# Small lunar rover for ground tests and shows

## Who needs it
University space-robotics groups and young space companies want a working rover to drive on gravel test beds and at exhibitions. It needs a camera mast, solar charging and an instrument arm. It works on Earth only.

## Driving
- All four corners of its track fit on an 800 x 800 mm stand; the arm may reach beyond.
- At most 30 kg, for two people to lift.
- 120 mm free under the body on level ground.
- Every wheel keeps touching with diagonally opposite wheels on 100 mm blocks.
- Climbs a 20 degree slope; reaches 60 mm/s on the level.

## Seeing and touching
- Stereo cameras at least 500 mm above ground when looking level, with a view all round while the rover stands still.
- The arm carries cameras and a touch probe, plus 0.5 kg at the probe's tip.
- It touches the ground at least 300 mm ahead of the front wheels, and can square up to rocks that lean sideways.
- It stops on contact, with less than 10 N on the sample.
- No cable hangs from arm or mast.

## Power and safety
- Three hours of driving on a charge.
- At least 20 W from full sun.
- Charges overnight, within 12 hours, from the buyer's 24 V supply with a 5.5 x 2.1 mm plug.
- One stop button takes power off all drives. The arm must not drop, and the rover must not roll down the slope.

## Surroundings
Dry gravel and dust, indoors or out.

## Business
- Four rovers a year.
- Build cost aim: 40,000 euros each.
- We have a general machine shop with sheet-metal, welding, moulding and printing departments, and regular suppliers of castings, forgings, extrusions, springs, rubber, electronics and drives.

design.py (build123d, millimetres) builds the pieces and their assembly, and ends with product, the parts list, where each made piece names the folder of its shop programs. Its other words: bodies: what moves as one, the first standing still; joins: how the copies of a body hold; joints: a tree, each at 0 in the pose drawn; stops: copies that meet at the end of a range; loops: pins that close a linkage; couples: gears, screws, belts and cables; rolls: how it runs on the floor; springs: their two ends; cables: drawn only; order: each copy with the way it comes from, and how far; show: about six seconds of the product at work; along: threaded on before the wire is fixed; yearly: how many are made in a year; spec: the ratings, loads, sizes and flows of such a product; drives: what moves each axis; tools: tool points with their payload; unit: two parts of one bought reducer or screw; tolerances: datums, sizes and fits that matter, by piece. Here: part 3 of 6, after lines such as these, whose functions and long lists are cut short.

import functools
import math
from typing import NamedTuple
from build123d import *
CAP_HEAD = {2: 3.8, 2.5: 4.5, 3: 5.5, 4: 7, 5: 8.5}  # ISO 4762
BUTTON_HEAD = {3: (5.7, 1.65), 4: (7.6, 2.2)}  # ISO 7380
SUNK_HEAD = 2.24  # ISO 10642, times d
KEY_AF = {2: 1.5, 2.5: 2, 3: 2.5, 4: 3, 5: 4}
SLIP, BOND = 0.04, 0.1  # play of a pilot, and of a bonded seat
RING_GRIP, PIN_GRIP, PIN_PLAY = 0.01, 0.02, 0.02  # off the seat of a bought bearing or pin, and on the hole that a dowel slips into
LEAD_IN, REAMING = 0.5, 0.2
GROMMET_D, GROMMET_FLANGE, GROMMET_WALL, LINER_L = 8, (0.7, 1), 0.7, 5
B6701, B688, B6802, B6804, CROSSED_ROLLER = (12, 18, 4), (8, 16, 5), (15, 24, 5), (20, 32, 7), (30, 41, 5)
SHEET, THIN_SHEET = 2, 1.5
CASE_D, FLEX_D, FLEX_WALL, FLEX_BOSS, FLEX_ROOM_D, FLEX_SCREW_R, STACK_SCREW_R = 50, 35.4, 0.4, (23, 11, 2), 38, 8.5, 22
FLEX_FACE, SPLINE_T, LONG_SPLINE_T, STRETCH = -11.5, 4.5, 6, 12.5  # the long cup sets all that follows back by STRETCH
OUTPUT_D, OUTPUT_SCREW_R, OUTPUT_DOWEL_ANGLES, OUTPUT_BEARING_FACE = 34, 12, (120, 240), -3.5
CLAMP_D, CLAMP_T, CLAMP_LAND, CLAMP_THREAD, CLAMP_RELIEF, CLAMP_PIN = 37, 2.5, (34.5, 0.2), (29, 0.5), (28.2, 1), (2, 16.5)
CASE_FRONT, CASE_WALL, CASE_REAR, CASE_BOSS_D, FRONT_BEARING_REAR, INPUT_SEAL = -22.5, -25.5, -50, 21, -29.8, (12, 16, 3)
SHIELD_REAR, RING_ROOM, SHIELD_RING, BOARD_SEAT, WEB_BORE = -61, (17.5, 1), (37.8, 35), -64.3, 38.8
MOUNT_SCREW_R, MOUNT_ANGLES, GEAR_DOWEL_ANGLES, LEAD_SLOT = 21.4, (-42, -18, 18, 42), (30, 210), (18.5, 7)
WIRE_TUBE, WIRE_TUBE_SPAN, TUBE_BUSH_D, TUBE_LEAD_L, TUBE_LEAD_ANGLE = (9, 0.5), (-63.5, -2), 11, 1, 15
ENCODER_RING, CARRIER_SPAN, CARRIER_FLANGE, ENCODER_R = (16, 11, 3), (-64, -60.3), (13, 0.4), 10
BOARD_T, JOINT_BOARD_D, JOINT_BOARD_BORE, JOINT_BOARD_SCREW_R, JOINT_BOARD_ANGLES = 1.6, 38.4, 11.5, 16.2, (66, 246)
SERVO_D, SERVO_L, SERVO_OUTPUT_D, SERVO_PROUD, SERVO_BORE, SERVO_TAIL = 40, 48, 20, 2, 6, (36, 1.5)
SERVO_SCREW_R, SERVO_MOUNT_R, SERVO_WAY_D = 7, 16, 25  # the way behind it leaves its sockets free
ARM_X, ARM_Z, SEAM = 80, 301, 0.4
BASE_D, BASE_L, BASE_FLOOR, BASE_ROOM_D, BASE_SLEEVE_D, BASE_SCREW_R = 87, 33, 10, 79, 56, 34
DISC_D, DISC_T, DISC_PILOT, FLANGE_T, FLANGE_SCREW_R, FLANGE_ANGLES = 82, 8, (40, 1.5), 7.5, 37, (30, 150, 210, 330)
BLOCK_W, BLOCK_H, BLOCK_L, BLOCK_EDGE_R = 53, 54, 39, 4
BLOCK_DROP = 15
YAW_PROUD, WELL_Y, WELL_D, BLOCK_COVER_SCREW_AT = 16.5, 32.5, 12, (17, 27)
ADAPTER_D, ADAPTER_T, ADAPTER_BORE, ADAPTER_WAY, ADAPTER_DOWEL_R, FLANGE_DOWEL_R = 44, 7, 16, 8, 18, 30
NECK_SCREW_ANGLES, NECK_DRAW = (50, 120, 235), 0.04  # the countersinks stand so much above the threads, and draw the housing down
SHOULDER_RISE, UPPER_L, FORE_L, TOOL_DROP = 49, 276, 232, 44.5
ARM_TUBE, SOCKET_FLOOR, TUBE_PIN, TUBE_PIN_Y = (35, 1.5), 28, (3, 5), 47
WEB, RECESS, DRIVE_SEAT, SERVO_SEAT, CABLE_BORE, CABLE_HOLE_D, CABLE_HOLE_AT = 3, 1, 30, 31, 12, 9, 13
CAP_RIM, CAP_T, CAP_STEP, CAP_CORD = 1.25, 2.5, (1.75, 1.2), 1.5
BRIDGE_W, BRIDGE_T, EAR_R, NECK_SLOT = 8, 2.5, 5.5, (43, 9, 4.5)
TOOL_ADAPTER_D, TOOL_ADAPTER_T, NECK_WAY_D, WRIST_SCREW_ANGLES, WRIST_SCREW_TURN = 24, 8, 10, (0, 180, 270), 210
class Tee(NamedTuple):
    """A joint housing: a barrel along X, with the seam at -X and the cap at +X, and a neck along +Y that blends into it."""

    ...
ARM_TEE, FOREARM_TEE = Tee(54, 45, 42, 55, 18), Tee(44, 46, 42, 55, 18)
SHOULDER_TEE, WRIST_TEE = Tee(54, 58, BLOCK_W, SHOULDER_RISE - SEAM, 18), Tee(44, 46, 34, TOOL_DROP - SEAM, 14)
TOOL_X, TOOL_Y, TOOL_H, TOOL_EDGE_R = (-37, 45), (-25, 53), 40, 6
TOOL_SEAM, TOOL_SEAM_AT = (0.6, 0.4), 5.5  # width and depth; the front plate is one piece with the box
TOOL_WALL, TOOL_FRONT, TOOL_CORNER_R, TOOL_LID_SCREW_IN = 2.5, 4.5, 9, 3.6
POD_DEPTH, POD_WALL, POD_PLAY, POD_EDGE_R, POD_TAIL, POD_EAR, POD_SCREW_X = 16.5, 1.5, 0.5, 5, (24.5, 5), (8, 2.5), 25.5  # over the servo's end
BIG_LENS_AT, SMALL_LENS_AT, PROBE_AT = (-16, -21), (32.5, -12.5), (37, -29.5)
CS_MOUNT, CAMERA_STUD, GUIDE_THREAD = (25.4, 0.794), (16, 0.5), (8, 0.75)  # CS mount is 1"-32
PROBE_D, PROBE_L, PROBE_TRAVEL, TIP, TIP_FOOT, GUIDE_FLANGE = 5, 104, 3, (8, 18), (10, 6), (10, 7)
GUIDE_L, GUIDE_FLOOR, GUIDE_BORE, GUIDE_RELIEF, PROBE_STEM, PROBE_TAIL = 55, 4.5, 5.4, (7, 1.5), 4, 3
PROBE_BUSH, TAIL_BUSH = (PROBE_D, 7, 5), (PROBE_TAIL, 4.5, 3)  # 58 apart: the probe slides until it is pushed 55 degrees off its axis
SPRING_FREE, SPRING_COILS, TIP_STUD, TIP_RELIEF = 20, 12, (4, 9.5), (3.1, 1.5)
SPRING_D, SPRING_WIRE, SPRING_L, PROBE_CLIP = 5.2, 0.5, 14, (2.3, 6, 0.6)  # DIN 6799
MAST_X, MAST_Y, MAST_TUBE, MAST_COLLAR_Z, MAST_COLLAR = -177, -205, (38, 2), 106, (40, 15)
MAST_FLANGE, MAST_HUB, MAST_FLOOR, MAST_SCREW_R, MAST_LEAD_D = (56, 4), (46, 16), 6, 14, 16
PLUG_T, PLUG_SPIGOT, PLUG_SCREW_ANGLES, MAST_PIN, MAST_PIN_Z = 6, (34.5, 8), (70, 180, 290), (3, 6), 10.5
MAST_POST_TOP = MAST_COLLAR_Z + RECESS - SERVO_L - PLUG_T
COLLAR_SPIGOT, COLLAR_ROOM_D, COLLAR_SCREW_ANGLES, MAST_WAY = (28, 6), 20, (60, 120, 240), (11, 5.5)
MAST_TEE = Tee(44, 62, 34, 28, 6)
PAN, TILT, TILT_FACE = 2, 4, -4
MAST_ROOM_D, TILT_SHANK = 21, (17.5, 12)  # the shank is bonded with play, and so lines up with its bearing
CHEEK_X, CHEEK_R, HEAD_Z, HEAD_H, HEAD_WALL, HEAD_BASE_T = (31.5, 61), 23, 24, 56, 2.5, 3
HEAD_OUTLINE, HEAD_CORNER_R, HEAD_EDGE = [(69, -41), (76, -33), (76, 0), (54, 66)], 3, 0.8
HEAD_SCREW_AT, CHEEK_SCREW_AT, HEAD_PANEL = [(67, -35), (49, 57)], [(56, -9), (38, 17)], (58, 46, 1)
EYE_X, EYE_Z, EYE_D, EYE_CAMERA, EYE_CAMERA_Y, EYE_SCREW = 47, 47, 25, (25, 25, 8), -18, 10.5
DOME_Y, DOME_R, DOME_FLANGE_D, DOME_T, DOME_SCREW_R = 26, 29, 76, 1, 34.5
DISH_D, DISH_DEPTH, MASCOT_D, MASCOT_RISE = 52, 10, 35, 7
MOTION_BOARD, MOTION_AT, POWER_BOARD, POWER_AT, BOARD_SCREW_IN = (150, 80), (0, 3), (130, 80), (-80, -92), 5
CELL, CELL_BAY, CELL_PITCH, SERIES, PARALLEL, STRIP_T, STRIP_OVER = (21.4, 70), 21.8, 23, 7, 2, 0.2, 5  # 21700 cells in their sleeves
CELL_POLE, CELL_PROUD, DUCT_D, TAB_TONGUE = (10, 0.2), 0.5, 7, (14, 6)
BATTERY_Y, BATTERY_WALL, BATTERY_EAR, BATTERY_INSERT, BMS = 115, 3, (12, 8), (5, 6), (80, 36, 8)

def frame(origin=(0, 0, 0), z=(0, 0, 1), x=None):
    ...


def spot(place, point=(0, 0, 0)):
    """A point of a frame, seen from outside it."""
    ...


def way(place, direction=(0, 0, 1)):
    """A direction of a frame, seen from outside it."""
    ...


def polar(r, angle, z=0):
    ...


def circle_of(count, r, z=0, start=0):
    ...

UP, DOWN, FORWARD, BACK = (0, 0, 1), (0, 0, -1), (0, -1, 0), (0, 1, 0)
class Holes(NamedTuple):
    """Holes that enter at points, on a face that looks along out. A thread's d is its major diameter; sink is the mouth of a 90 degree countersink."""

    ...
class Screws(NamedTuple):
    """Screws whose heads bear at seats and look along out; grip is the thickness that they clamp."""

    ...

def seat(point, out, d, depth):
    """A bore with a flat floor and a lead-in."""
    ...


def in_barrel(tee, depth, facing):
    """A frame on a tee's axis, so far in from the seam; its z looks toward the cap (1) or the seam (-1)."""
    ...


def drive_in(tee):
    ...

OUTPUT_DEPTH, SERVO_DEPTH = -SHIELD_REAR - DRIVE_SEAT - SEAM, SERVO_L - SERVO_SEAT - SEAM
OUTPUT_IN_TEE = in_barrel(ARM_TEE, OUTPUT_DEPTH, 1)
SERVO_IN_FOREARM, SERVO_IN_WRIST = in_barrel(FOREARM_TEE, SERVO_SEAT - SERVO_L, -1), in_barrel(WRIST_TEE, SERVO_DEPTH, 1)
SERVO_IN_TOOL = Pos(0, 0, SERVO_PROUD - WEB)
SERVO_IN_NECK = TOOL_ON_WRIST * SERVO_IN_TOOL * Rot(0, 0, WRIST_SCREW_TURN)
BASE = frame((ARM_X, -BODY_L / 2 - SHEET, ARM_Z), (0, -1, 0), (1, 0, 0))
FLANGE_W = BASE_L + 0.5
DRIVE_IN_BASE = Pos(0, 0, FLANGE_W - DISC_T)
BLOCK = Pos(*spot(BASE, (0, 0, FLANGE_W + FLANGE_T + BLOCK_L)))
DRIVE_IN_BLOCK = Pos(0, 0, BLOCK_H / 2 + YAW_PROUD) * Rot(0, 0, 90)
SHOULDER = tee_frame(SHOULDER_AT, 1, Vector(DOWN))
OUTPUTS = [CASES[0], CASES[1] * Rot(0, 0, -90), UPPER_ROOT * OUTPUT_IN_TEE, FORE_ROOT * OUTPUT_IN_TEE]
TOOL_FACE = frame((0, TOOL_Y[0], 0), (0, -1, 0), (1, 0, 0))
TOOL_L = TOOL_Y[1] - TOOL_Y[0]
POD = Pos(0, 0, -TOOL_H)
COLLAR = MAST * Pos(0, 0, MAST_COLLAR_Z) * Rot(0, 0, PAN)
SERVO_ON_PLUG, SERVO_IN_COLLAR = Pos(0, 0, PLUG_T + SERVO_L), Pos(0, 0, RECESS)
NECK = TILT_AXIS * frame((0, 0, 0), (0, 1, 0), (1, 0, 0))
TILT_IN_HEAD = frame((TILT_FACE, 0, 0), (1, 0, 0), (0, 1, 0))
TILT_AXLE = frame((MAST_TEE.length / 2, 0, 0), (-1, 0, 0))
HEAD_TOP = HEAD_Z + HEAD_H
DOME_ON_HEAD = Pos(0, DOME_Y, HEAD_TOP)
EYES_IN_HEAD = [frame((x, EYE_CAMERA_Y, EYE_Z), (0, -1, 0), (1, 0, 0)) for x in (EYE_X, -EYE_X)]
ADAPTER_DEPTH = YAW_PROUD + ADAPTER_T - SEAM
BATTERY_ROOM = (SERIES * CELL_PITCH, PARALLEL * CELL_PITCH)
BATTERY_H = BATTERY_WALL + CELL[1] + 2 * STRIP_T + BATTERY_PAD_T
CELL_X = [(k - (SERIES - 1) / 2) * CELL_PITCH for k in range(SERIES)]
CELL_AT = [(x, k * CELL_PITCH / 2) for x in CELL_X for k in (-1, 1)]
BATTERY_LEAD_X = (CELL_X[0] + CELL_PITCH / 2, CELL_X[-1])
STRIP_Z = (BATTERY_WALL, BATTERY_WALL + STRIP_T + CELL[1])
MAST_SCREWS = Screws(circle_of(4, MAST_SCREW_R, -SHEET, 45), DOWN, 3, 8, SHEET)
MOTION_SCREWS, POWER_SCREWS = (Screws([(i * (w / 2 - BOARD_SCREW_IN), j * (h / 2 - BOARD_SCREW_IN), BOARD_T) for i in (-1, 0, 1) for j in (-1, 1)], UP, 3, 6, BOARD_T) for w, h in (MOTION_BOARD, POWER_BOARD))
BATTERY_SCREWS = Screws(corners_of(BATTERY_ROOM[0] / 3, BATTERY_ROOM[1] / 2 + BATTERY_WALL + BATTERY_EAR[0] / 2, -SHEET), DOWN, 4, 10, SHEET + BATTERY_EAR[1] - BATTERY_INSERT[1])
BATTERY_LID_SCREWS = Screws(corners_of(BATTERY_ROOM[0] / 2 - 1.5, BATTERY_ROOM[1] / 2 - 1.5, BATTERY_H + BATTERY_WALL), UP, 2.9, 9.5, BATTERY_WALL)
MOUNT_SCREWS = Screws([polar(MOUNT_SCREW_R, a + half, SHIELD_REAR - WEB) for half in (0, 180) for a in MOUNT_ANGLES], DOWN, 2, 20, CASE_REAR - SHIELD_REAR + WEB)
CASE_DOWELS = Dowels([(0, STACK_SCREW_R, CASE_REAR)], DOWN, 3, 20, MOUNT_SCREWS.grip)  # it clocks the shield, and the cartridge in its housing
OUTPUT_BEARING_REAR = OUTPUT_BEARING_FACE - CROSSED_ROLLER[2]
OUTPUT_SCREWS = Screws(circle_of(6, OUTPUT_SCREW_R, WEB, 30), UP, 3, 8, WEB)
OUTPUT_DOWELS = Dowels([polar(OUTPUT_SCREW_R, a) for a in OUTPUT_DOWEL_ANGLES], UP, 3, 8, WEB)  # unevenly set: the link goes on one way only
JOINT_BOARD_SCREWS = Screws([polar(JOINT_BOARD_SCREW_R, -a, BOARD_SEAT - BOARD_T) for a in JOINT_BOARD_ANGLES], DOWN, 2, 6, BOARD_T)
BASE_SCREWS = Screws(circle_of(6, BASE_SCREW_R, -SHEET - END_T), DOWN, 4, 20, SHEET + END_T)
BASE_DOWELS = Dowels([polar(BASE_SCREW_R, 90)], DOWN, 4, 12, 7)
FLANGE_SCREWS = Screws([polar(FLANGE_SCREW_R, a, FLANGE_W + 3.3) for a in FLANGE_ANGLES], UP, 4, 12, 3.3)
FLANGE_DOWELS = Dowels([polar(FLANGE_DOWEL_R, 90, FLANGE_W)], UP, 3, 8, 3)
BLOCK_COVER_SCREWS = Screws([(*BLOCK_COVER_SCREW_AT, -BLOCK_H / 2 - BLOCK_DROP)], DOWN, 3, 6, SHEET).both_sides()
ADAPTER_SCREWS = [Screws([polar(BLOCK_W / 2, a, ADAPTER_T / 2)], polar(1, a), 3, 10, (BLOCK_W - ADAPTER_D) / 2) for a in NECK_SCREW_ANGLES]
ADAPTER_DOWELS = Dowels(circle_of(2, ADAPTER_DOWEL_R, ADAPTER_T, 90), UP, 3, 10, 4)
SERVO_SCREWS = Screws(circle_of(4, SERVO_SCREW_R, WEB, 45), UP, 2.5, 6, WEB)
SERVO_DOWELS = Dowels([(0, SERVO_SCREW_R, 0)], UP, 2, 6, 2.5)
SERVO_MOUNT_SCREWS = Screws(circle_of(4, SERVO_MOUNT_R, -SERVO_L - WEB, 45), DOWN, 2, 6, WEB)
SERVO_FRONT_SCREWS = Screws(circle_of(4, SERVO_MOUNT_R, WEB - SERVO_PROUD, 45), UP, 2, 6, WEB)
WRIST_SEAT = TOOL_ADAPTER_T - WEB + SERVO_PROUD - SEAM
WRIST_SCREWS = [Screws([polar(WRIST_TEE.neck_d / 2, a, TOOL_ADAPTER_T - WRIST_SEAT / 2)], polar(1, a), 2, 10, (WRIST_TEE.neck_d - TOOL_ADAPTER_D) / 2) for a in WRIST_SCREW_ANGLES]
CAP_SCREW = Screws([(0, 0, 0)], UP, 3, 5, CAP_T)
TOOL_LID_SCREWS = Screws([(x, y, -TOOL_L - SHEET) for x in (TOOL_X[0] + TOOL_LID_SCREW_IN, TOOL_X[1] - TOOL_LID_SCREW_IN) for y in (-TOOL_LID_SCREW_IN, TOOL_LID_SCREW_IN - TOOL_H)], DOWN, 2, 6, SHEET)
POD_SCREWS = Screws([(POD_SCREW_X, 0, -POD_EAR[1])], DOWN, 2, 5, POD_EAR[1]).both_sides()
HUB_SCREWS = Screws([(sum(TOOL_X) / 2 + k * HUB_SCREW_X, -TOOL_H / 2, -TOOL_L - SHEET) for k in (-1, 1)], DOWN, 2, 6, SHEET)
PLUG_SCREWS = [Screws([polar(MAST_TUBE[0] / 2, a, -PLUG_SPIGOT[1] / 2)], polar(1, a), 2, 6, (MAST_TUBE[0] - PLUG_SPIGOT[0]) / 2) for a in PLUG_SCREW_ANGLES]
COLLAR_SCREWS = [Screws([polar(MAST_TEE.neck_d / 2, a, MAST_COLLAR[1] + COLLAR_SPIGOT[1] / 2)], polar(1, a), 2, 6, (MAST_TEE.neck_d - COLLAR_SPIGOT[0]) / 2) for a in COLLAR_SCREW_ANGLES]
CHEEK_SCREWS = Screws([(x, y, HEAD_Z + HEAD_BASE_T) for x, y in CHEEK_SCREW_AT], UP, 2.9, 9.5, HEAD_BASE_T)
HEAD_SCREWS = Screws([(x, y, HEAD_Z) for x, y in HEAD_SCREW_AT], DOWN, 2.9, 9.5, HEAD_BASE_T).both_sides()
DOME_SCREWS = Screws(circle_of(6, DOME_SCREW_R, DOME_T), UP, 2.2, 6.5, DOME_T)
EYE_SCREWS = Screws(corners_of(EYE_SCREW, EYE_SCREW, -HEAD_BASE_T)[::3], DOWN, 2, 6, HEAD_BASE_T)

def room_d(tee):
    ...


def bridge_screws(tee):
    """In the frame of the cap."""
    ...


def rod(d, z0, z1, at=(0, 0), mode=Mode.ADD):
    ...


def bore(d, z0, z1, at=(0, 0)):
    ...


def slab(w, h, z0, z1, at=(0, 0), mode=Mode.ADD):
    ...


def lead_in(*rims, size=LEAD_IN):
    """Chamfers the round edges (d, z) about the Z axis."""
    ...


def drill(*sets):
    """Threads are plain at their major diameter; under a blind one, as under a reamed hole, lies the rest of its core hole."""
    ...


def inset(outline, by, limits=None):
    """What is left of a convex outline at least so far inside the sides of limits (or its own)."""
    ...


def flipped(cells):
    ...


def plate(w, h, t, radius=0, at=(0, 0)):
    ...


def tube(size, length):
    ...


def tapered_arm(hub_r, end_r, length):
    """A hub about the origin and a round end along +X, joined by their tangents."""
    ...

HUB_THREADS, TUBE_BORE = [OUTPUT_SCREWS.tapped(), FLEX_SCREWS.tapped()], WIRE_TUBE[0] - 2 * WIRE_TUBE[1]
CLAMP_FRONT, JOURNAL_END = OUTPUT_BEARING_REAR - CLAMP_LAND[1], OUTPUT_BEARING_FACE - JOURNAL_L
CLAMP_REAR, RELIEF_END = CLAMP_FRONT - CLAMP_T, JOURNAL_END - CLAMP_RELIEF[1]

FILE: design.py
CLAMP_HOLES = Holes(circle_of(4, CLAMP_PIN[1], OUTPUT_BEARING_REAR, 45), UP, CLAMP_PIN[0], OUTPUT_BEARING_REAR - CLAMP_REAR)


def make_hub_clamp():
    """A ring nut for a pin spanner. Drawn to 15 N m and set with thread locker, it presses the inner ring of the output bearing with 3 kN."""
    with BuildPart() as clamp:
        rod(CLAMP_D, CLAMP_REAR, CLAMP_FRONT)
        rod(CLAMP_LAND[0], CLAMP_FRONT, OUTPUT_BEARING_REAR)
        bore(CLAMP_THREAD[0], CLAMP_REAR, OUTPUT_BEARING_REAR)
        drill(CLAMP_HOLES)
    return clamp.part


WIRE_TUBE_L = WIRE_TUBE_SPAN[1] - WIRE_TUBE_SPAN[0]


def make_wire_tube(stretch=0):
    """Each end has a lead-in for the O-ring in the rotor shaft (ISO 3601-2), so it goes in, greased, either way round."""
    with BuildPart() as guide:
        tube(WIRE_TUBE, WIRE_TUBE_L + stretch)
        skin = guide.faces().sort_by(SortBy.AREA)[-1]
        chamfer(skin.edges().filter_by(GeomType.CIRCLE), TUBE_LEAD_L, angle=TUBE_LEAD_ANGLE, reference=skin)
    return guide.part


def make_long_wire_tube():
    return make_wire_tube(STRETCH)


RING_FRONT = CARRIER_SPAN[1] - CARRIER_FLANGE[1]


def make_ring_carrier():
    """It is bonded on the wire tube up to its lip, over which the cables run."""
    (rear, front), grip = CARRIER_SPAN, WIRE_TUBE[0] + 0.05
    with BuildPart() as carrier:
        rod(ENCODER_RING[1] - SLIP, rear, front)
        rod(CARRIER_FLANGE[0], RING_FRONT, front)
        bore(grip, WIRE_TUBE_SPAN[0], front)
        bore(TUBE_BORE, rear, front)
        lead_in((grip, front), (ENCODER_RING[1] - SLIP, rear), size=0.3)
    return carrier.part


JOINT_BOARD_PLACE = frame((0, 0, BOARD_SEAT), DOWN, (1, 0, 0))
BOARD_HOLE = {2: 2.2, 3: 3.2}


def board_holes(screws):
    return screws.clear()._replace(d=BOARD_HOLE[screws.d])


def make_joint_board():
    with BuildPart() as board:
        rod(JOINT_BOARD_D, 0, BOARD_T)
        bore(JOINT_BOARD_BORE, 0, BOARD_T)
        bore(LEAD_SLOT[1], 0, BOARD_T, (0, LEAD_SLOT[0]))  # the leads of stator and brake come round the edge here
        drill(board_holes(JOINT_BOARD_SCREWS.within(JOINT_BOARD_PLACE)))
    return board.part


def make_motion_board():
    with BuildPart() as board:
        plate(*MOTION_BOARD, BOARD_T)
        drill(board_holes(MOTION_SCREWS))
    return board.part


def make_power_board():
    with BuildPart() as board:
        plate(*POWER_BOARD, BOARD_T)
        drill(board_holes(POWER_SCREWS))
    return board.part


# ---- Arm
BASE_HOLES = [BASE_SCREWS.tapped(BASE_FLOOR), MOUNT_SCREWS._replace(grip=WEB).moved(DRIVE_IN_BASE * Pos(0, 0, -STRETCH)).clear()]
BASE_DOWEL_HOLES = [BASE_DOWELS.pressed(), CASE_DOWELS.moved(DRIVE_IN_BASE * Pos(0, 0, -STRETCH)).slip(WEB, CASE_REAR - SHIELD_REAR)]


def make_base_drum():
    web = FLANGE_W - DISC_T + SHIELD_REAR - STRETCH
    with BuildPart() as drum:
        rod(BASE_D, 0, BASE_L)
        rod(BASE_SLEEVE_D - SLIP, web - WEB, 0)
        bore(DISC_D + 1, FLANGE_W - DISC_T - RECESS - 0.5, BASE_L)
        bore(BASE_ROOM_D, BASE_FLOOR, BASE_L)
        bore(CASE_D, web, BASE_FLOOR)
        bore(WEB_BORE, web - WEB, web)
        lead_in((BASE_D, BASE_L), (BASE_SLEEVE_D - SLIP, web - WEB), (CASE_D, BASE_FLOOR))
        drill(*BASE_HOLES, *BASE_DOWEL_HOLES)
    return drum.part


def output_disc(d, top, hole):
    """A disc that sits on a cartridge's output hub."""
    rod(d, -RECESS, top)
    bore(OUTPUT_D, -RECESS, 0)
    bore(hole, 0, top + 5)


DISC_HOLES = [OUTPUT_SCREWS.clear(), OUTPUT_SCREWS.counterbore(DISC_T + DISC_PILOT[1] - WEB), FLANGE_SCREWS.within(DRIVE_IN_BASE).tapped(DISC_T + RECESS)]
DISC_DOWEL_HOLES = [OUTPUT_DOWELS.slip(DISC_T + DISC_PILOT[1]), FLANGE_DOWELS.within(DRIVE_IN_BASE).pressed()]


def make_base_disc():
    with BuildPart() as disc:
        rod(DISC_PILOT[0] - SLIP, 0, DISC_T + DISC_PILOT[1])
        output_disc(DISC_D, DISC_T, CABLE_BORE)
        lead_in((DISC_D, -RECESS), (DISC_PILOT[0] - SLIP, DISC_T + DISC_PILOT[1]), (CABLE_BORE, DISC_T + DISC_PILOT[1]))
        lead_in((OUTPUT_D, -RECESS), size=0.3)
        drill(*DISC_HOLES, *DISC_DOWEL_HOLES)
    return disc.part


ADAPTER_HOLES = [OUTPUT_SCREWS.clear(), OUTPUT_SCREWS.counterbore(ADAPTER_T - WEB)]
ADAPTER_THREADS, ADAPTER_DOWEL_HOLES = [s.tapped() for s in ADAPTER_SCREWS], [OUTPUT_DOWELS.slip(ADAPTER_T), ADAPTER_DOWELS.pressed()]


def adapter_way():
    """The cables' way out from the middle, under the pitch cartridge."""
    with BuildSketch(Plane.XY.offset(ADAPTER_T)) as channel:
        SlotCenterPoint((ADAPTER_D / 4, 0), (ADAPTER_D / 2, 0), ADAPTER_WAY)
    return channel.sketch

def make_neck_adapter():
    with BuildPart() as adapter:
        output_disc(ADAPTER_D - SLIP, ADAPTER_T, ADAPTER_BORE)
        lead_in((ADAPTER_D - SLIP, ADAPTER_T), (ADAPTER_BORE, ADAPTER_T))
        lead_in((OUTPUT_D, -RECESS), size=0.3)
        extrude(adapter_way(), WEB - ADAPTER_T, mode=Mode.SUBTRACT)
        drill(*ADAPTER_HOLES, *ADAPTER_THREADS, *ADAPTER_DOWEL_HOLES)
    return adapter.part


BLOCK_LOW, BLOCK_BACK = SHEET - BLOCK_H / 2 - BLOCK_DROP, BLOCK_L + FLANGE_T
BLOCK_WEB, MOTOR_IN_BLOCK = BLOCK_H / 2 + YAW_PROUD + SHIELD_REAR - STRETCH, DRIVE_IN_BLOCK * Pos(0, 0, -STRETCH)
FLANGE_IN_BLOCK = FLANGE_SCREWS.moved(BASE).within(BLOCK)
BLOCK_TOP_HOLES = [seat((0, 0, BLOCK_H / 2), UP, CASE_D, BLOCK_H / 2 - BLOCK_WEB), Holes([(0, 0, BLOCK_WEB)], UP, WEB_BORE, WEB)]
BLOCK_ROOM = Holes([(0, 0, BLOCK_LOW)], DOWN, CASE_D - 2, BLOCK_WEB - WEB - BLOCK_LOW, blind=True)
BLOCK_LOW_HOLES = [MOUNT_SCREWS._replace(grip=WEB).moved(MOTOR_IN_BLOCK).clear(), BLOCK_COVER_SCREWS.tapped(), Holes([(0, WELL_Y, BLOCK_LOW)], DOWN, WELL_D, WELL_D / 2 - BLOCK_LOW, blind=True)]
BLOCK_BACK_HOLES = [seat((0, BLOCK_BACK, 0), (0, 1, 0), DISC_PILOT[0], DISC_PILOT[1] + 0.5), Holes([(0, BLOCK_BACK, 0)], (0, 1, 0), CABLE_BORE, BLOCK_BACK - WELL_Y, blind=True), FLANGE_IN_BLOCK.clear()]
BLOCK_COUNTERBORES = FLANGE_IN_BLOCK.counterbore(FLANGE_T - FLANGE_SCREWS.grip)
BLOCK_DOWEL_HOLES = [FLANGE_DOWELS.moved(BASE).within(BLOCK).slip(), CASE_DOWELS.moved(MOTOR_IN_BLOCK).slip(WEB, CASE_REAR - SHIELD_REAR)]


def block_plan(length):
    with BuildSketch() as plan:
        Circle(BLOCK_W / 2)
        Rectangle(BLOCK_W, length, align=(Align.CENTER, Align.MIN))
    return plan.sketch


def make_arm_bracket():
    with BuildPart() as bracket:
        with BuildSketch(Plane.XZ.offset(-BLOCK_L)) as section:
            with Locations((0, BLOCK_LOW)):
                Rectangle(BLOCK_W, BLOCK_H / 2 - BLOCK_LOW, align=(Align.CENTER, Align.MIN))
            fillet(section.vertices().group_by(Axis.Y)[-1], BLOCK_EDGE_R)
        extrude(amount=BLOCK_L + BLOCK_W / 2)
        extrude(block_plan(BLOCK_L), BLOCK_H, both=True, mode=Mode.INTERSECT)
        with BuildSketch(Plane.XZ.offset(-BLOCK_BACK)):
            Circle(BASE_D / 2)
        extrude(amount=FLANGE_T)
        with BuildSketch(Plane.XY.offset(BLOCK_LOW)):  # cable way from the well to the driver board
            SlotCenterPoint((0, WELL_Y - WELL_D / 2), (0, WELL_Y), WELL_D + 0.5)
        extrude(amount=BLOCK_ROOM.depth, mode=Mode.SUBTRACT)
        drill(*BLOCK_TOP_HOLES, BLOCK_ROOM, *BLOCK_LOW_HOLES, *BLOCK_BACK_HOLES, BLOCK_COUNTERBORES, *BLOCK_DOWEL_HOLES)
    return bracket.part


BLOCK_COVER = Pos(0, 0, BLOCK_LOW - SHEET)


def make_bracket_cover():
    with BuildPart() as cover:
        extrude(block_plan(BLOCK_L - 0.3), SHEET)
        drill(BLOCK_COVER_SCREWS.within(BLOCK_COVER).clear())
    return cover.part


def blend(tee, turn):
    """Where a ball that rolls round the neck, on the barrel or over its end, leaves the neck, is halfway, and touches the barrel."""
    r, half = tee.barrel_d / 2 - min(0.2, tee.blend_r / 60), tee.length / 2 + 0.05
    out = Vector(math.cos(turn), 0, math.sin(turn))
    x, _, z = out * (tee.neck_d / 2 + tee.blend_r)
    past = max(abs(x) - half, 0)
    far = r + math.sqrt(tee.blend_r**2 - past**2)
    ball = Vector(x, math.sqrt(far**2 - z**2), z)
    start, touch = ball - out * tee.blend_r, Vector(x - math.copysign(past, x), ball.Y * r / far, z * r / far)
    return start, ball + ((start + touch) / 2 - ball).normalized() * tee.blend_r, touch


@functools.cache
def tee_body(tee):
    sections = []
    for k in range(25):
        start, middle, touch = blend(tee, math.pi * k / 24)
        mouth, core = Vector(start.X, tee.reach + 1, start.Z), Vector(start.X / 4, 0, start.Z / 4)
        back = [touch, core, core + Vector(0, mouth.Y, 0), mouth, start]
        sections.append(Wire([Edge.make_three_point_arc(start, middle, touch), *(Edge.make_line(a, b) for a, b in zip(back, back[1:]))]))
    half = Solid.make_loft(sections)
    with BuildPart() as body:
        Cylinder(tee.barrel_d / 2, tee.length, rotation=(0, 90, -90))
        add([half, half.mirror(Plane.XY)])
        with BuildSketch(Plane.XZ):
            Circle(tee.neck_d / 4)
        extrude(amount=-tee.reach - 1)
        slab(tee.length, 2 * tee.reach, -tee.barrel_d, tee.barrel_d, mode=Mode.INTERSECT)
    return body.part


def from_seam(tee, d, depth, start=0, lead=False):
    return Holes([(start - tee.length / 2, 0, 0)], (-1, 0, 0), d, depth - start, blind=True, sink=d + 2 * LEAD_IN if lead else 0)


def cap_end(tee):
    """The cap's seat, the room of the bridge, and the bridge's threads."""
    end, out = (tee.length / 2, 0, 0), (1, 0, 0)
    cap_seat = Holes([end], out, tee.barrel_d - 2 * CAP_RIM + 0.1, CAP_T, blind=True)
    return [cap_seat, Holes([end], out, room_d(tee), CAP_SCREW.grip + BRIDGE_T, blind=True), bridge_screws(tee).moved(in_barrel(tee, tee.length, 1)).tapped()]


def socket(tee, pin_side):
    """The socket of a link tube, the cable's way into the barrel, and the pin's hole."""
    cable = Holes([(CABLE_HOLE_AT, SOCKET_FLOOR, 0)], (0, 1, 0), CABLE_HOLE_D, SOCKET_FLOOR - room_d(tee) / 2 + 1.5, blind=True)
    pin = Holes([(0, TUBE_PIN_Y, pin_side * tee.neck_d / 2)], (0, 0, pin_side), TUBE_PIN[0] - PIN_GRIP, (tee.neck_d - ARM_TUBE[0]) / 2)
    return [seat((0, tee.reach, 0), (0, 1, 0), ARM_TUBE[0] + BOND, tee.reach - SOCKET_FLOOR), cable, pin]


def drive_end(tee, stretch):
    """The cartridge's seat, the room of its board, its dowel and its screws."""
    depth, motor = DRIVE_SEAT + stretch, drive_in(tee) * Pos(0, 0, -stretch)
    board = from_seam(tee, WEB_BORE, depth + SHIELD_REAR - BOARD_SEAT + BOARD_T + 0.8, depth)
    return [from_seam(tee, CASE_D, depth, lead=True), board, CASE_DOWELS.moved(motor).slip(skip=CASE_REAR - SHIELD_REAR), MOUNT_SCREWS._replace(grip=WEB).moved(motor).clear()]


class Housing(NamedTuple):
    """A tee, how far from the seam the room under its cap begins, and its holes at the seam and in the neck; fits are the diameters that are bored."""

    tee: Tee
    room: float
    seam: list
    neck: list
    fits: tuple = (CASE_D, OUTPUT_D, ADAPTER_D, SERVO_D, SERVO_OUTPUT_D, TOOL_ADAPTER_D)


ADAPTER_IN_SHOULDER = SHOULDER.inverse() * OUTPUTS[1]
NECK_MOUTH, GEAR_ROOM_D, SERVO_ROOM_D = (0, SHOULDER_TEE.reach, 0), CASE_D + 0.6, SERVO_D + 0.6
SHOULDER_HOUSING = Housing(SHOULDER_TEE, DRIVE_SEAT + STRETCH + WEB, drive_end(SHOULDER_TEE, STRETCH), [
    Holes([NECK_MOUTH], (0, 1, 0), GEAR_ROOM_D, YAW_PROUD - RECESS - SEAM, blind=True),
    seat((0, SHOULDER_TEE.reach - YAW_PROUD + RECESS + SEAM, 0), (0, 1, 0), ADAPTER_D, ADAPTER_T + RECESS),
    ADAPTER_DOWELS.moved(ADAPTER_IN_SHOULDER).slip(),
    *(s.moved(ADAPTER_IN_SHOULDER * Pos(0, 0, NECK_DRAW)).clear(sunk=True) for s in ADAPTER_SCREWS)])
DRIVE_HOUSING = Housing(ARM_TEE, DRIVE_SEAT + WEB, drive_end(ARM_TEE, 0), socket(ARM_TEE, -1))
OUTPUT_HOUSING = Housing(ARM_TEE, OUTPUT_DEPTH + WEB, [
    from_seam(ARM_TEE, GEAR_ROOM_D, OUTPUT_DEPTH - RECESS, lead=True),
    from_seam(ARM_TEE, OUTPUT_D, OUTPUT_DEPTH, OUTPUT_DEPTH - RECESS),
    from_seam(ARM_TEE, CABLE_BORE, OUTPUT_DEPTH + WEB + 1, OUTPUT_DEPTH),
    OUTPUT_DOWELS.moved(OUTPUT_IN_TEE).slip(WEB),
    OUTPUT_SCREWS.moved(OUTPUT_IN_TEE).clear()], socket(ARM_TEE, 1))
FOREARM_HOUSING = Housing(FOREARM_TEE, SERVO_SEAT + WEB, [
    from_seam(FOREARM_TEE, SERVO_D, SERVO_SEAT, lead=True),
    from_seam(FOREARM_TEE, SERVO_WAY_D, SERVO_SEAT + WEB + 1, SERVO_SEAT),
    SERVO_MOUNT_SCREWS.moved(SERVO_IN_FOREARM).clear()], socket(FOREARM_TEE, 1))
WRIST_HOUSING = Housing(WRIST_TEE, SERVO_DEPTH + WEB, [
    from_seam(WRIST_TEE, SERVO_ROOM_D, SERVO_DEPTH - RECESS, lead=True),
    from_seam(WRIST_TEE, SERVO_OUTPUT_D, SERVO_DEPTH, SERVO_DEPTH - RECESS),
    from_seam(WRIST_TEE, SERVO_BORE + 2, SERVO_DEPTH + WEB + 1, SERVO_DEPTH),
    SERVO_DOWELS.moved(SERVO_IN_WRIST).slip(WEB),
    SERVO_SCREWS.moved(SERVO_IN_WRIST).clear()], [
    seat((0, WRIST_TEE.reach, 0), BACK, TOOL_ADAPTER_D, WRIST_SEAT),
    Holes([(0, WRIST_TEE.reach - WRIST_SEAT, 0)], BACK, NECK_WAY_D, WRIST_TEE.reach - WRIST_SEAT - room_d(WRIST_TEE) / 2 + 1.5, blind=True),
    *(s.moved(SERVO_IN_NECK * Pos(0, 0, NECK_DRAW)).clear(sunk=True) for s in WRIST_SCREWS)])


def room_sketch(tee):
    """The two flats carry the bridge."""
    with BuildSketch(Plane.YZ.offset(tee.length / 2)) as room:
        Circle(room_d(tee) / 2)
        Rectangle(tee.barrel_d, room_d(tee) - 9, mode=Mode.INTERSECT)
        fillet([v for v in room.vertices() if abs(v.Y) > 1], EAR_R)
    return room.sketch


def hollow_tee(housing):
    tee = housing.tee
    add(tee_body(tee))
    extrude(room_sketch(tee), housing.room - tee.length, mode=Mode.SUBTRACT)
    drill(*cap_end(tee), *housing.seam, *housing.neck)


def neck_slot():
    """The cables' way from the neck, past the cartridge, into the room under the cap."""
    with BuildSketch(Plane.XZ.offset(ADAPTER_DEPTH - SHOULDER_TEE.reach)) as slot:
        SlotOverall(*NECK_SLOT[:2])
    return slot.sketch


def make_shoulder_housing():
    with BuildPart() as housing:
        hollow_tee(SHOULDER_HOUSING)
        extrude(neck_slot(), NECK_SLOT[2], mode=Mode.SUBTRACT)
    return housing.part


def make_drive_tee():
    with BuildPart() as housing:
        hollow_tee(DRIVE_HOUSING)
    return housing.part


def make_output_tee():
    with BuildPart() as housing:
        hollow_tee(OUTPUT_HOUSING)
    return housing.part


def make_forearm_tee():
    with BuildPart() as housing:
        hollow_tee(FOREARM_HOUSING)
    return housing.part


def make_wrist_housing():
    with BuildPart() as housing:
        hollow_tee(WRIST_HOUSING)
    return housing.part


def tube_pin_holes(length):
    return Holes([(ARM_TUBE[0] / 2, 0, z - SOCKET_FLOOR) for z in (TUBE_PIN_Y, length - TUBE_PIN_Y)], (1, 0, 0), TUBE_PIN[0], ARM_TUBE[1])


def make_upper_tube():
    with BuildPart() as link:
        tube(ARM_TUBE, UPPER_L - 2 * SOCKET_FLOOR)
        drill(tube_pin_holes(UPPER_L))
    return link.part


def make_forearm_tube():
    with BuildPart() as link:
        tube(ARM_TUBE, FORE_L - 2 * SOCKET_FLOOR)
        drill(tube_pin_holes(FORE_L))
    return link.part


def cap(tee):
    """The O-ring lies in the step at its rim."""
    d = tee.barrel_d - 2 * CAP_RIM
    rod(d, CAP_STEP[1] - CAP_T, 0)
    rod(d - 2 * CAP_STEP[0], -CAP_T, 0)
    lead_in((d, 0), size=0.4)
    drill(CAP_SCREW.clear(sunk=True))


def make_arm_cap():
    with BuildPart() as lid:
        cap(ARM_TEE)
    return lid.part


def make_wrist_cap():
    with BuildPart() as lid:
        cap(WRIST_TEE)
    return lid.part


BRIDGE = Pos(0, 0, -CAP_SCREW.grip - BRIDGE_T)


def bridge_holes(tee):
    return [bridge_screws(tee).within(BRIDGE).clear(sunk=True), CAP_SCREW.within(BRIDGE).tapped(BRIDGE_T)]


def bridge(tee):
    with BuildSketch() as bar:
        Circle(room_d(tee) / 2 - 0.1)
        Rectangle(BRIDGE_W, tee.barrel_d, mode=Mode.INTERSECT)
    extrude(bar.sketch, BRIDGE_T)
    drill(*bridge_holes(tee))


def make_arm_bridge():
    with BuildPart() as bar:
        bridge(ARM_TEE)
    return bar.part


def make_wrist_bridge():
    with BuildPart() as bar:
        bridge(WRIST_TEE)
    return bar.part


# ---- Tool
TOOL_W, TOOL_MIDDLE = TOOL_X[1] - TOOL_X[0], (sum(TOOL_X) / 2, -TOOL_H / 2)
SERVO_IN_BOX, POD_IN_BOX = (TOOL_FACE.inverse() * place for place in (SERVO_IN_TOOL, POD))
TOOL_FRONT_THREADS = [Holes([(*at, 0)], UP, d, TOOL_FRONT, pitch) for at, (d, pitch) in ((BIG_LENS_AT, CAMERA_STUD), (SMALL_LENS_AT, CAMERA_STUD), (PROBE_AT, GUIDE_THREAD))]
TOOL_ROOF_HOLES = [Holes([(0, 0, TOOL_Y[0])], BACK, TOOL_ADAPTER_D + 1, WEB), SERVO_FRONT_SCREWS.moved(SERVO_IN_BOX).clear(sunk=True)]
TOOL_SEAT = Holes([spot(POD_IN_BOX)], FORWARD, SERVO_D, TOOL_WALL, sink=SERVO_D + 0.6)  # it centres the servo, which hangs under the roof
POD_THREADS = POD_SCREWS.moved(POD_IN_BOX).tapped(TOOL_WALL)


def pod_way():
    """The camera line's way up into the box, behind the servo."""
    with BuildSketch(Plane(POD_IN_BOX)) as notch:
        SlotCenterPoint((0, SERVO_D / 2), (0, POD_TAIL[0]), 2 * POD_TAIL[1] - 1)
    return notch.sketch


def make_tool_box():
    with BuildPart() as box:
        plate(TOOL_W, TOOL_H, -TOOL_L, TOOL_EDGE_R, TOOL_MIDDLE)
        with BuildSketch(Plane.XY.offset(-TOOL_SEAM_AT)):  # seam of the front plate
            with Locations(TOOL_MIDDLE):
                RectangleRounded(TOOL_W + 2, TOOL_H + 2, TOOL_EDGE_R)
                RectangleRounded(TOOL_W - 2 * TOOL_SEAM[1], TOOL_H - 2 * TOOL_SEAM[1], TOOL_EDGE_R - TOOL_SEAM[1], mode=Mode.SUBTRACT)
        extrude(amount=-TOOL_SEAM[0], mode=Mode.SUBTRACT)
        with BuildSketch(Plane.XY.offset(-TOOL_FRONT)):
            with Locations((TOOL_MIDDLE[0], (TOOL_WALL - TOOL_H - WEB) / 2)):
                RectangleRounded(TOOL_W - 2 * TOOL_WALL, TOOL_H - TOOL_WALL - WEB, TOOL_CORNER_R)
        extrude(amount=-TOOL_L, mode=Mode.SUBTRACT)
        extrude(pod_way(), TOOL_WALL, mode=Mode.SUBTRACT)
        drill(*TOOL_FRONT_THREADS, *TOOL_ROOF_HOLES, TOOL_SEAT, POD_THREADS, TOOL_LID_SCREWS.tapped())
    return box.part


TOOL_LID = Pos(0, 0, -TOOL_L - SHEET)


def make_tool_lid():
    with BuildPart() as lid:
        plate(TOOL_W, TOOL_H, SHEET, TOOL_EDGE_R, TOOL_MIDDLE)
        drill(*(s.within(TOOL_LID).clear() for s in (TOOL_LID_SCREWS, HUB_SCREWS)))
    return lid.part


def pod_body(wall):
    """The room round the servo's end and the camera line, or all that lies within a wall round it."""
    with BuildPart(mode=Mode.PRIVATE) as body:
        extrude(Rot(0, 0, 90) * tapered_arm(SERVO_D / 2 + POD_PLAY + wall, POD_TAIL[1] + wall, POD_TAIL[0]), POD_WALL - POD_DEPTH - wall)
        fillet(body.edges().group_by(Axis.Z)[0], POD_EDGE_R - POD_WALL + wall)
    return body.part


def make_tool_pod():
    with BuildPart() as pod:
        add(pod_body(POD_WALL))
        with BuildSketch():
            SlotCenterToCenter(2 * POD_SCREW_X, POD_EAR[0])
        extrude(amount=-POD_EAR[1])
        add(pod_body(0), mode=Mode.SUBTRACT)
        drill(POD_SCREWS.clear())
    return pod.part


TOOL_ADAPTER_HOLES = [SERVO_SCREWS.counterbore(TOOL_ADAPTER_T - WEB), SERVO_SCREWS.clear(), SERVO_DOWELS.slip(TOOL_ADAPTER_T)]
TOOL_ADAPTER_THREADS = [s.tapped((TOOL_ADAPTER_D - NECK_WAY_D) / 2) for s in WRIST_SCREWS]


def make_tool_adapter():
    d = TOOL_ADAPTER_D - SLIP
    with BuildPart() as adapter:
        rod(d, -RECESS, TOOL_ADAPTER_T)
        bore(SERVO_OUTPUT_D, -RECESS, 0)
        bore(GROMMET_D, 0, WEB)
        bore(NECK_WAY_D, WEB, TOOL_ADAPTER_T)
        lead_in((d, TOOL_ADAPTER_T))
        lead_in((SERVO_OUTPUT_D, -RECESS), size=0.3)
        drill(*TOOL_ADAPTER_HOLES, *TOOL_ADAPTER_THREADS)
    return adapter.part


SPRING_SEAT, BUSH_SEAT = GUIDE_FLOOR - GUIDE_L, GUIDE_FLANGE[1] - PROBE_BUSH[2]
PROBE_END, TIP_SEAT = -GUIDE_L - 3, PROBE_L - TIP[1]
TIP_THREAD = Screws([(0, 0, -TIP[1])], DOWN, *TIP_STUD, 0).tapped()


def make_probe_guide():
    """The probe touches only the bushes in its two ends."""
    with BuildPart() as guide:
        rod(GUIDE_FLANGE[0], 0, GUIDE_FLANGE[1])
        rod(GUIDE_THREAD[0], -GUIDE_L, -GUIDE_RELIEF[1])
        rod(GUIDE_RELIEF[0], -GUIDE_RELIEF[1], 0)
        bore(PROBE_BUSH[1] - PIN_GRIP, BUSH_SEAT, GUIDE_FLANGE[1])
        bore(GUIDE_BORE, SPRING_SEAT, BUSH_SEAT)
        bore(PROBE_TAIL + 0.2, -GUIDE_L, SPRING_SEAT)
        bore(TAIL_BUSH[1] - PIN_GRIP, -GUIDE_L, TAIL_BUSH[2] - GUIDE_L)
        lead_in(GUIDE_FLANGE, (GUIDE_THREAD[0], -GUIDE_L))
        lead_in((PROBE_BUSH[1] - PIN_GRIP, GUIDE_FLANGE[1]), (TAIL_BUSH[1] - PIN_GRIP, -GUIDE_L), size=0.3)
    return guide.part


def make_probe():
    groove = -GUIDE_L - PROBE_CLIP[2] - 0.05
    with BuildPart() as probe:
        rod(PROBE_D, SPRING_SEAT + SPRING_L, TIP_SEAT)
        rod(TIP_RELIEF[0], TIP_SEAT, TIP_SEAT + TIP_RELIEF[1])
        rod(TIP_STUD[0], TIP_SEAT + TIP_RELIEF[1], TIP_SEAT + TIP_STUD[1])
        rod(PROBE_STEM, SPRING_SEAT + PROBE_TRAVEL, 0)
        rod(PROBE_TAIL, -GUIDE_L, 0)
        rod(PROBE_CLIP[0], groove, -GUIDE_L)
        rod(PROBE_TAIL, PROBE_END, groove)
        lead_in((TIP_STUD[0], TIP_SEAT + TIP_STUD[1]), (PROBE_TAIL, PROBE_END), size=0.3)
    return probe.part


def make_probe_tip():
    with BuildPart() as tip:
        rod(TIP[0], -TIP[1], 0)
        with Locations((0, 0, -TIP_FOOT[1] / 2)):
            Cone(TIP[0] / 2, TIP_FOOT[0] / 2, TIP_FOOT[1])
        drill(TIP_THREAD)
        lead_in((TIP[0], -TIP[1]))
    return tip.part


def make_probe_spring():
    with BuildPart() as spring:
        tube((SPRING_D, SPRING_WIRE), SPRING_L)
    return spring.part


# ---- Mast
MAST_THREADS, IN_POST = MAST_SCREWS.tapped(MAST_FLOOR), Pos(0, 0, -MAST_FLOOR)
FOOT_PIN_HOLE = Holes([(0, MAST_HUB[0] / 2, MAST_PIN_Z)], BACK, MAST_PIN[0] - PIN_GRIP, (MAST_HUB[0] - MAST_TUBE[0]) / 2, reamed=True)  # the pin clocks the post
POST_PIN_HOLE = Holes([(0, MAST_TUBE[0] / 2, MAST_PIN_Z)], BACK, MAST_PIN[0], MAST_TUBE[1], reamed=True).moved(IN_POST)
POST_HOLES = [s.moved(IN_POST * Pos(0, 0, MAST_POST_TOP)).clear(sunk=True) for s in PLUG_SCREWS]
POST_L = MAST_POST_TOP - MAST_FLOOR
POST_SEAT_Z = POST_L - PLUG_SPIGOT[1] - 1


def make_mast_foot():
    with BuildPart() as foot:
        rod(MAST_FLANGE[0], 0, MAST_FLANGE[1])
        rod(MAST_HUB[0], 0, MAST_HUB[1])
        bore(MAST_TUBE[0] + BOND, MAST_FLOOR, MAST_HUB[1])
        bore(MAST_LEAD_D, 0, MAST_FLOOR)
        lead_in(MAST_HUB, size=2)
        lead_in(MAST_FLANGE, (MAST_TUBE[0] + BOND, MAST_HUB[1]))
        drill(MAST_THREADS, FOOT_PIN_HOLE)
    return foot.part


def make_mast_post():
    with BuildPart() as post:
        tube(MAST_TUBE, POST_L)
        bore(PLUG_SPIGOT[0], POST_SEAT_Z, POST_L)
        lead_in((PLUG_SPIGOT[0], POST_L))
        drill(POST_PIN_HOLE, *POST_HOLES)
    return post.part


PAN_MOUNT = SERVO_MOUNT_SCREWS.moved(SERVO_ON_PLUG)
PLUG_HOLES = [PAN_MOUNT.counterbore(PLUG_SPIGOT[1] + PLUG_T - WEB), PAN_MOUNT.clear()]
PLUG_THREADS = [s.tapped((PLUG_SPIGOT[0] - SERVO_WAY_D) / 2) for s in PLUG_SCREWS]


def make_post_plug():
    """Three screws, unevenly set, hold it in the post: it comes out with the head, and goes back one way only."""
    spigot, end, top = PLUG_SPIGOT[0] - SLIP, -PLUG_SPIGOT[1], PLUG_T + RECESS
    with BuildPart() as stopper:
        rod(MAST_TUBE[0], 0, top)
        rod(spigot, end, 0)
        bore(SERVO_TAIL[0], PLUG_T, top)
        bore(SERVO_WAY_D, end, PLUG_T)
        lead_in((spigot, end))
        lead_in((SERVO_TAIL[0], top), size=0.3)
        drill(*PLUG_HOLES, *PLUG_THREADS)
    return stopper.part


PRINT_PLAY = 0.2


def servo_seat(place):
    """The pilot recess and the holes for dowel, cable and screws at a servo's output."""
    recess = Holes([(0, 0, -RECESS)], DOWN, SERVO_OUTPUT_D, RECESS, blind=True)
    return [holes.moved(place) for holes in (recess, SERVO_DOWELS.slip(WEB), Holes([(0, 0, 0)], DOWN, SERVO_BORE + 2, WEB), SERVO_SCREWS.clear())]


COLLAR_TOP, COLLAR_THREADS = MAST_COLLAR[1] + COLLAR_SPIGOT[1], [s.tapped((COLLAR_SPIGOT[0] - COLLAR_ROOM_D) / 2) for s in COLLAR_SCREWS]


def make_mast_collar():
    """It sits on the pan servo's output, and its spigot in the neck of the tee."""
    spigot = COLLAR_SPIGOT[0] - SLIP
    with BuildPart() as collar:
        rod(MAST_COLLAR[0], 0, MAST_COLLAR[1])
        rod(spigot, 0, COLLAR_TOP)
        bore(COLLAR_ROOM_D, RECESS + WEB, COLLAR_TOP)
        lead_in(MAST_COLLAR, (spigot, COLLAR_TOP))
        drill(*servo_seat(SERVO_IN_COLLAR), *COLLAR_THREADS)
    return collar.part


TILT_SERVO_ROOM = from_seam(MAST_TEE, SERVO_ROOM_D, MAST_TEE.length / 2 + TILT_FACE - RECESS)
TILT_BEARING_SEAT = seat(spot(TILT_AXLE), (1, 0, 0), B6802[1] - RING_GRIP, B6802[2])
MAST_ROOM = Holes([spot(TILT_AXLE)], (1, 0, 0), MAST_ROOM_D, MAST_TEE.length / 2 - TILT_FACE - WEB, blind=True)
COLLAR_SEAT = seat((0, MAST_TEE.reach, 0), BACK, COLLAR_SPIGOT[0], COLLAR_SPIGOT[1] + 0.3)
MAST_WAY_HOLE = Holes([(MAST_WAY[1], MAST_TEE.reach - COLLAR_SEAT.depth, 0)], BACK, MAST_WAY[0], MAST_TEE.reach - COLLAR_SEAT.depth - MAST_ROOM_D / 2 + 2.5, blind=True)
MAST_TEE_HOLES = [s.moved(NECK.inverse() * COLLAR * Pos(0, 0, NECK_DRAW)).clear(sunk=True) for s in COLLAR_SCREWS]


def make_mast_tee():
    with BuildPart() as neck:
        add(tee_body(MAST_TEE))
        drill(TILT_SERVO_ROOM, TILT_BEARING_SEAT, MAST_ROOM, COLLAR_SEAT, MAST_WAY_HOLE, *MAST_TEE_HOLES, *servo_seat(TILT_IN_HEAD))
    return neck.part


def make_tilt_axle():
    d = B6802[0] - 0.01
    with BuildPart() as axle:
        rod(TILT_SHANK[0], -TILT_SHANK[1], 0)
        rod(d, 0, B6802[2])
        lead_in((TILT_SHANK[0], -TILT_SHANK[1]), (d, B6802[2]))
    return axle.part


def cheek(side):
    with BuildSketch(Plane.YZ.offset(side * CHEEK_X[0])) as outline:
        Circle(CHEEK_R)
        Rectangle(2 * CHEEK_R, HEAD_Z, align=(Align.CENTER, Align.MIN))
    extrude(outline.sketch, side * (CHEEK_X[1] - CHEEK_X[0]))
    fillet([e for e in edges() if e.bounding_box().size.X < 0.1 and e.center().Z < HEAD_Z - 1], 1)
    drill(CHEEK_SCREWS.pilot() if side > 0 else CHEEK_SCREWS.pilot().mirrored())


CHEEK_WELL = (TILT_FACE - SERVO_L - WEB - 2.25, 4.5, 10)  # middle, length and width of the cable's way up to the head


def make_drive_cheek():
    mount = SERVO_MOUNT_SCREWS.moved(TILT_IN_HEAD)
    with BuildPart() as side:
        cheek(-1)
        slab(*CHEEK_WELL[1:], -CHEEK_WELL[2] / 2, HEAD_Z, (CHEEK_WELL[0], 0), Mode.SUBTRACT)
        drill(
            seat((-CHEEK_X[0], 0, 0), (1, 0, 0), SERVO_D + PRINT_PLAY, SERVO_L - TILT_FACE - CHEEK_X[0]),
            Holes([(TILT_FACE - SERVO_L, 0, 0)], (1, 0, 0), SERVO_WAY_D, WEB, blind=True),
            mount.clear(), mount.counterbore(CHEEK_X[1] + TILT_FACE - SERVO_L - WEB))
    return side.part


def make_idle_cheek():
    with BuildPart() as side:
        cheek(1)
        drill(seat((CHEEK_X[0], 0, 0), (-1, 0, 0), TILT_SHANK[0] + 2 * PRINT_PLAY, MAST_TEE.length / 2 + TILT_SHANK[1] - CHEEK_X[0]))
    return side.part


def head_plan(wall, z):
    with BuildSketch(Plane.XY.offset(z)) as plan:
        Polygon(*inset(HEAD_OUTLINE + flipped([HEAD_OUTLINE])[0], wall), align=None)
        fillet(plan.vertices(), HEAD_CORNER_R - wall)
    return plan.sketch

def make_head_base():
    floor = HEAD_Z + HEAD_BASE_T
    with BuildPart() as base:
        extrude(head_plan(HEAD_WALL + PRINT_PLAY, HEAD_Z), HEAD_BASE_T)
        for x in (EYE_X, -EYE_X):  # uprights of the cameras
            slab(EYE_CAMERA[0] + 3, HEAD_BASE_T, floor, EYE_Z + EYE_CAMERA[1] / 2 + 1, (x, EYE_CAMERA_Y + HEAD_BASE_T / 2))
        slab(*CHEEK_WELL[1:], HEAD_Z, floor, (CHEEK_WELL[0], 0), Mode.SUBTRACT)
        drill(CHEEK_SCREWS.both_sides().clear(), HEAD_SCREWS.clear())
        for eye in EYES_IN_HEAD:
            drill(EYE_SCREWS.moved(eye).clear(), Holes([spot(eye)], way(eye), 8, HEAD_BASE_T))
    return base.part


def make_head_shell():
    floor = HEAD_Z + HEAD_BASE_T
    with BuildPart() as shell:
        extrude(head_plan(0, HEAD_Z), HEAD_H)
        chamfer(shell.edges().group_by(Axis.Z)[-1], HEAD_EDGE)
        (x0, y0), (x1, y1) = HEAD_OUTLINE[2:]
        for side in (-1, 1):  # sunk panels in the rear flanks
            with BuildSketch(frame((side * (x0 + x1) / 2, (y0 + y1) / 2, HEAD_Z + HEAD_H / 2), (side * (y1 - y0), x0 - x1, 0), UP)):
                RectangleRounded(HEAD_PANEL[1], HEAD_PANEL[0], 1)
            extrude(amount=-HEAD_PANEL[2], mode=Mode.SUBTRACT)
        with BuildPart(mode=Mode.SUBTRACT):
            extrude(head_plan(HEAD_WALL, HEAD_Z), HEAD_H - HEAD_WALL)
            for x, y, _ in HEAD_SCREWS.seats:
                bore(13, floor, HEAD_TOP, (x, y))
            bore(2 * DOME_SCREW_R + 6, HEAD_TOP - 8, HEAD_TOP, (0, DOME_Y))
            bore(DISH_D + 2 * HEAD_WALL, HEAD_TOP - DISH_DEPTH - HEAD_WALL, HEAD_TOP, (0, DOME_Y))
        bore(DISH_D, HEAD_TOP - DISH_DEPTH, HEAD_TOP, (0, DOME_Y))
        drill(HEAD_SCREWS.pilot(), DOME_SCREWS.moved(DOME_ON_HEAD).pilot(), Holes([(x, HEAD_OUTLINE[0][1], EYE_Z) for x in (EYE_X, -EYE_X)], (0, -1, 0), EYE_D + 0.6, HEAD_WALL))
    return shell.part


def make_dome():
    with BuildPart() as dome:
        Sphere(DOME_R)
        split(bisect_by=Plane.XY)
        rod(DOME_FLANGE_D, 0, DOME_T)
        Sphere(DOME_R - DOME_T, mode=Mode.SUBTRACT)
        drill(DOME_SCREWS.clear())
    return dome.part


def make_mascot():
    r, foot = MASCOT_D / 2, -MASCOT_RISE - DISH_DEPTH
    with BuildPart() as chick:
        with BuildSketch(Plane.YZ):
            Circle(r)
            with Locations((0, r - 0.5)):
                Circle(2.5)  # tuft
            with Locations((0, foot)):
                Rectangle(r, r / 2, align=(Align.CENTER, Align.MIN))
                Rectangle(r, 2 * MASCOT_D, align=(Align.MIN, Align.MIN), mode=Mode.INTERSECT)
        revolve(axis=Axis.Z)
        with Locations(frame(polar(r - 2, -90, -4), (0, -1, -0.2))):
            Cone(5, 1.5, 6, align=(Align.CENTER, Align.CENTER, Align.MIN))  # beak
        drill(*(Holes([polar(r, angle, 3)], polar(1, angle), 3, 2, blind=True) for angle in (-115, -65)))  # eyes
        for angle in (-35, -15, 5, 175, 195, 215):  # feather lines
            with BuildSketch(frame(polar(r + 0.2, angle), UP)):
                Circle(0.9)
            revolve(axis=Axis((0, 0, 0), polar(1, angle - 90)), revolution_arc=55, mode=Mode.SUBTRACT)
    return chick.part


# ---- Battery
BATTERY_OUTSIDE = tuple(size + 2 * BATTERY_WALL for size in BATTERY_ROOM)


BATTERY_BASE = tuple(size + BATTERY_WALL for size in BATTERY_ROOM)
COMB_SPAN = (STRIP_Z[0] + STRIP_T + CELL_PROUD, STRIP_Z[1] - CELL_PROUD)


def make_battery_case():
    """A comb with a bay for each cell, open at both ends for the links, and with ducts for the leads."""
    with BuildPart() as case:
        plate(*BATTERY_OUTSIDE, BATTERY_H, 4)
        for x, y, _ in BATTERY_SCREWS.seats:
            slab(BATTERY_EAR[0], BATTERY_EAR[0], 0, BATTERY_EAR[1], (x, y))
            bore(BATTERY_INSERT[0], BATTERY_EAR[1] - BATTERY_INSERT[1], BATTERY_EAR[1], (x, y))
        with BuildSketch():
            RectangleRounded(*BATTERY_BASE, 3)
        extrude(amount=BATTERY_WALL, mode=Mode.SUBTRACT)
        for z0, z1 in ((0, COMB_SPAN[0]), (COMB_SPAN[1], BATTERY_H)):
            with BuildSketch(Plane.XY.offset(z0)):
                RectangleRounded(*BATTERY_ROOM, CELL_PITCH / 2)
            extrude(amount=z1 - z0, mode=Mode.SUBTRACT)
        with BuildSketch():
            with Locations(*CELL_AT):
                Circle(CELL_BAY / 2)
            with Locations(*((x + CELL_PITCH / 2, 0) for x in CELL_X[:-1])):
                Circle(DUCT_D / 2)
        extrude(amount=BATTERY_H, mode=Mode.SUBTRACT)
        drill(BATTERY_SCREWS.clear(), BATTERY_LID_SCREWS.pilot())
    return case.part


def make_battery_base():
    with BuildPart() as base:
        plate(*(size - 2 * PRINT_PLAY for size in BATTERY_BASE), BATTERY_WALL, 3 - PRINT_PLAY)
    return base.part


BATTERY_LID = Pos(0, 0, BATTERY_H)


def make_battery_lid():
    with BuildPart() as lid:
        plate(*BATTERY_OUTSIDE, BATTERY_WALL, 4)
        drill(BATTERY_LID_SCREWS.within(BATTERY_LID).clear(), Holes([(x, 0, BATTERY_WALL) for x in BATTERY_LEAD_X], UP, 8, BATTERY_WALL))
    return lid.part


# ---- Standard parts
def hex_socket(af, top, depth):
    with BuildSketch(Plane.XY.offset(top)) as key:
        RegularPolygon(af / 2, 6, major_radius=False)
    extrude(key.sketch, -depth, mode=Mode.SUBTRACT)


def shank(d, length):
    rod(d, -length, 0)
    lead_in((d, -length), size=0.12 * d)


def crown(d, top_d, z0, z1):
    """A domed head."""
    with BuildSketch(Plane.XZ) as half:
        with BuildLine():
            Polyline((top_d / 2, z1), (0, z1), (0, 0), (d / 2, 0), (d / 2, z0))
            RadiusArc((d / 2, z0), (top_d / 2, z1), -0.6 * d)
        make_face()
    revolve(half.sketch, Axis.Z)


@functools.cache
def cap_screw(d, length):
    with BuildPart() as screw:
        shank(d, length)
        rod(CAP_HEAD[d], 0, d)
        lead_in((CAP_HEAD[d], d), size=d / 12)
        hex_socket(KEY_AF[d], d, 0.55 * d)
    return screw.part


@functools.cache
def button_screw(d, length):
    head, high = BUTTON_HEAD[d]
    with BuildPart() as screw:
        shank(d, length)
        crown(head, 0.8 * d, 0.15 * high, high)
        hex_socket(KEY_AF[d] - 0.5, high, 0.6 * high)
    return screw.part


@functools.cache
def sunk_screw(d, length):
    high = (SUNK_HEAD - 1) * d / 2
    with BuildPart() as screw:
        shank(d, length)
        with Locations((0, 0, -high / 2)):
            Cone(d / 2, SUNK_HEAD * d / 2, high)
        hex_socket(0.63 * d, 0, 0.7 * high)
    return screw.part


@functools.cache
def tapping_screw(d, length):
    with BuildPart() as screw:
        rod(d, 0.8 * d - length, 0)
        with Locations((0, 0, 0.4 * d - length)):
            Cone(0.1 * d, d / 2, 0.8 * d)
        crown(1.9 * d, 1.2 * d, 0.45 * d, 0.83 * d)
        for size in ((d, d / 5), (d / 5, d)):
            slab(*size, 0.4 * d, d, mode=Mode.SUBTRACT)
    return screw.part


@functools.cache
def ring(d, hole, z0, z1, edge=0):
    with BuildPart() as part:
        rod(d, z0, z1)
        if hole:
            bore(hole, z0, z1)
        if edge:
            lead_in((d, z0), (d, z1), size=edge)
    return part.part
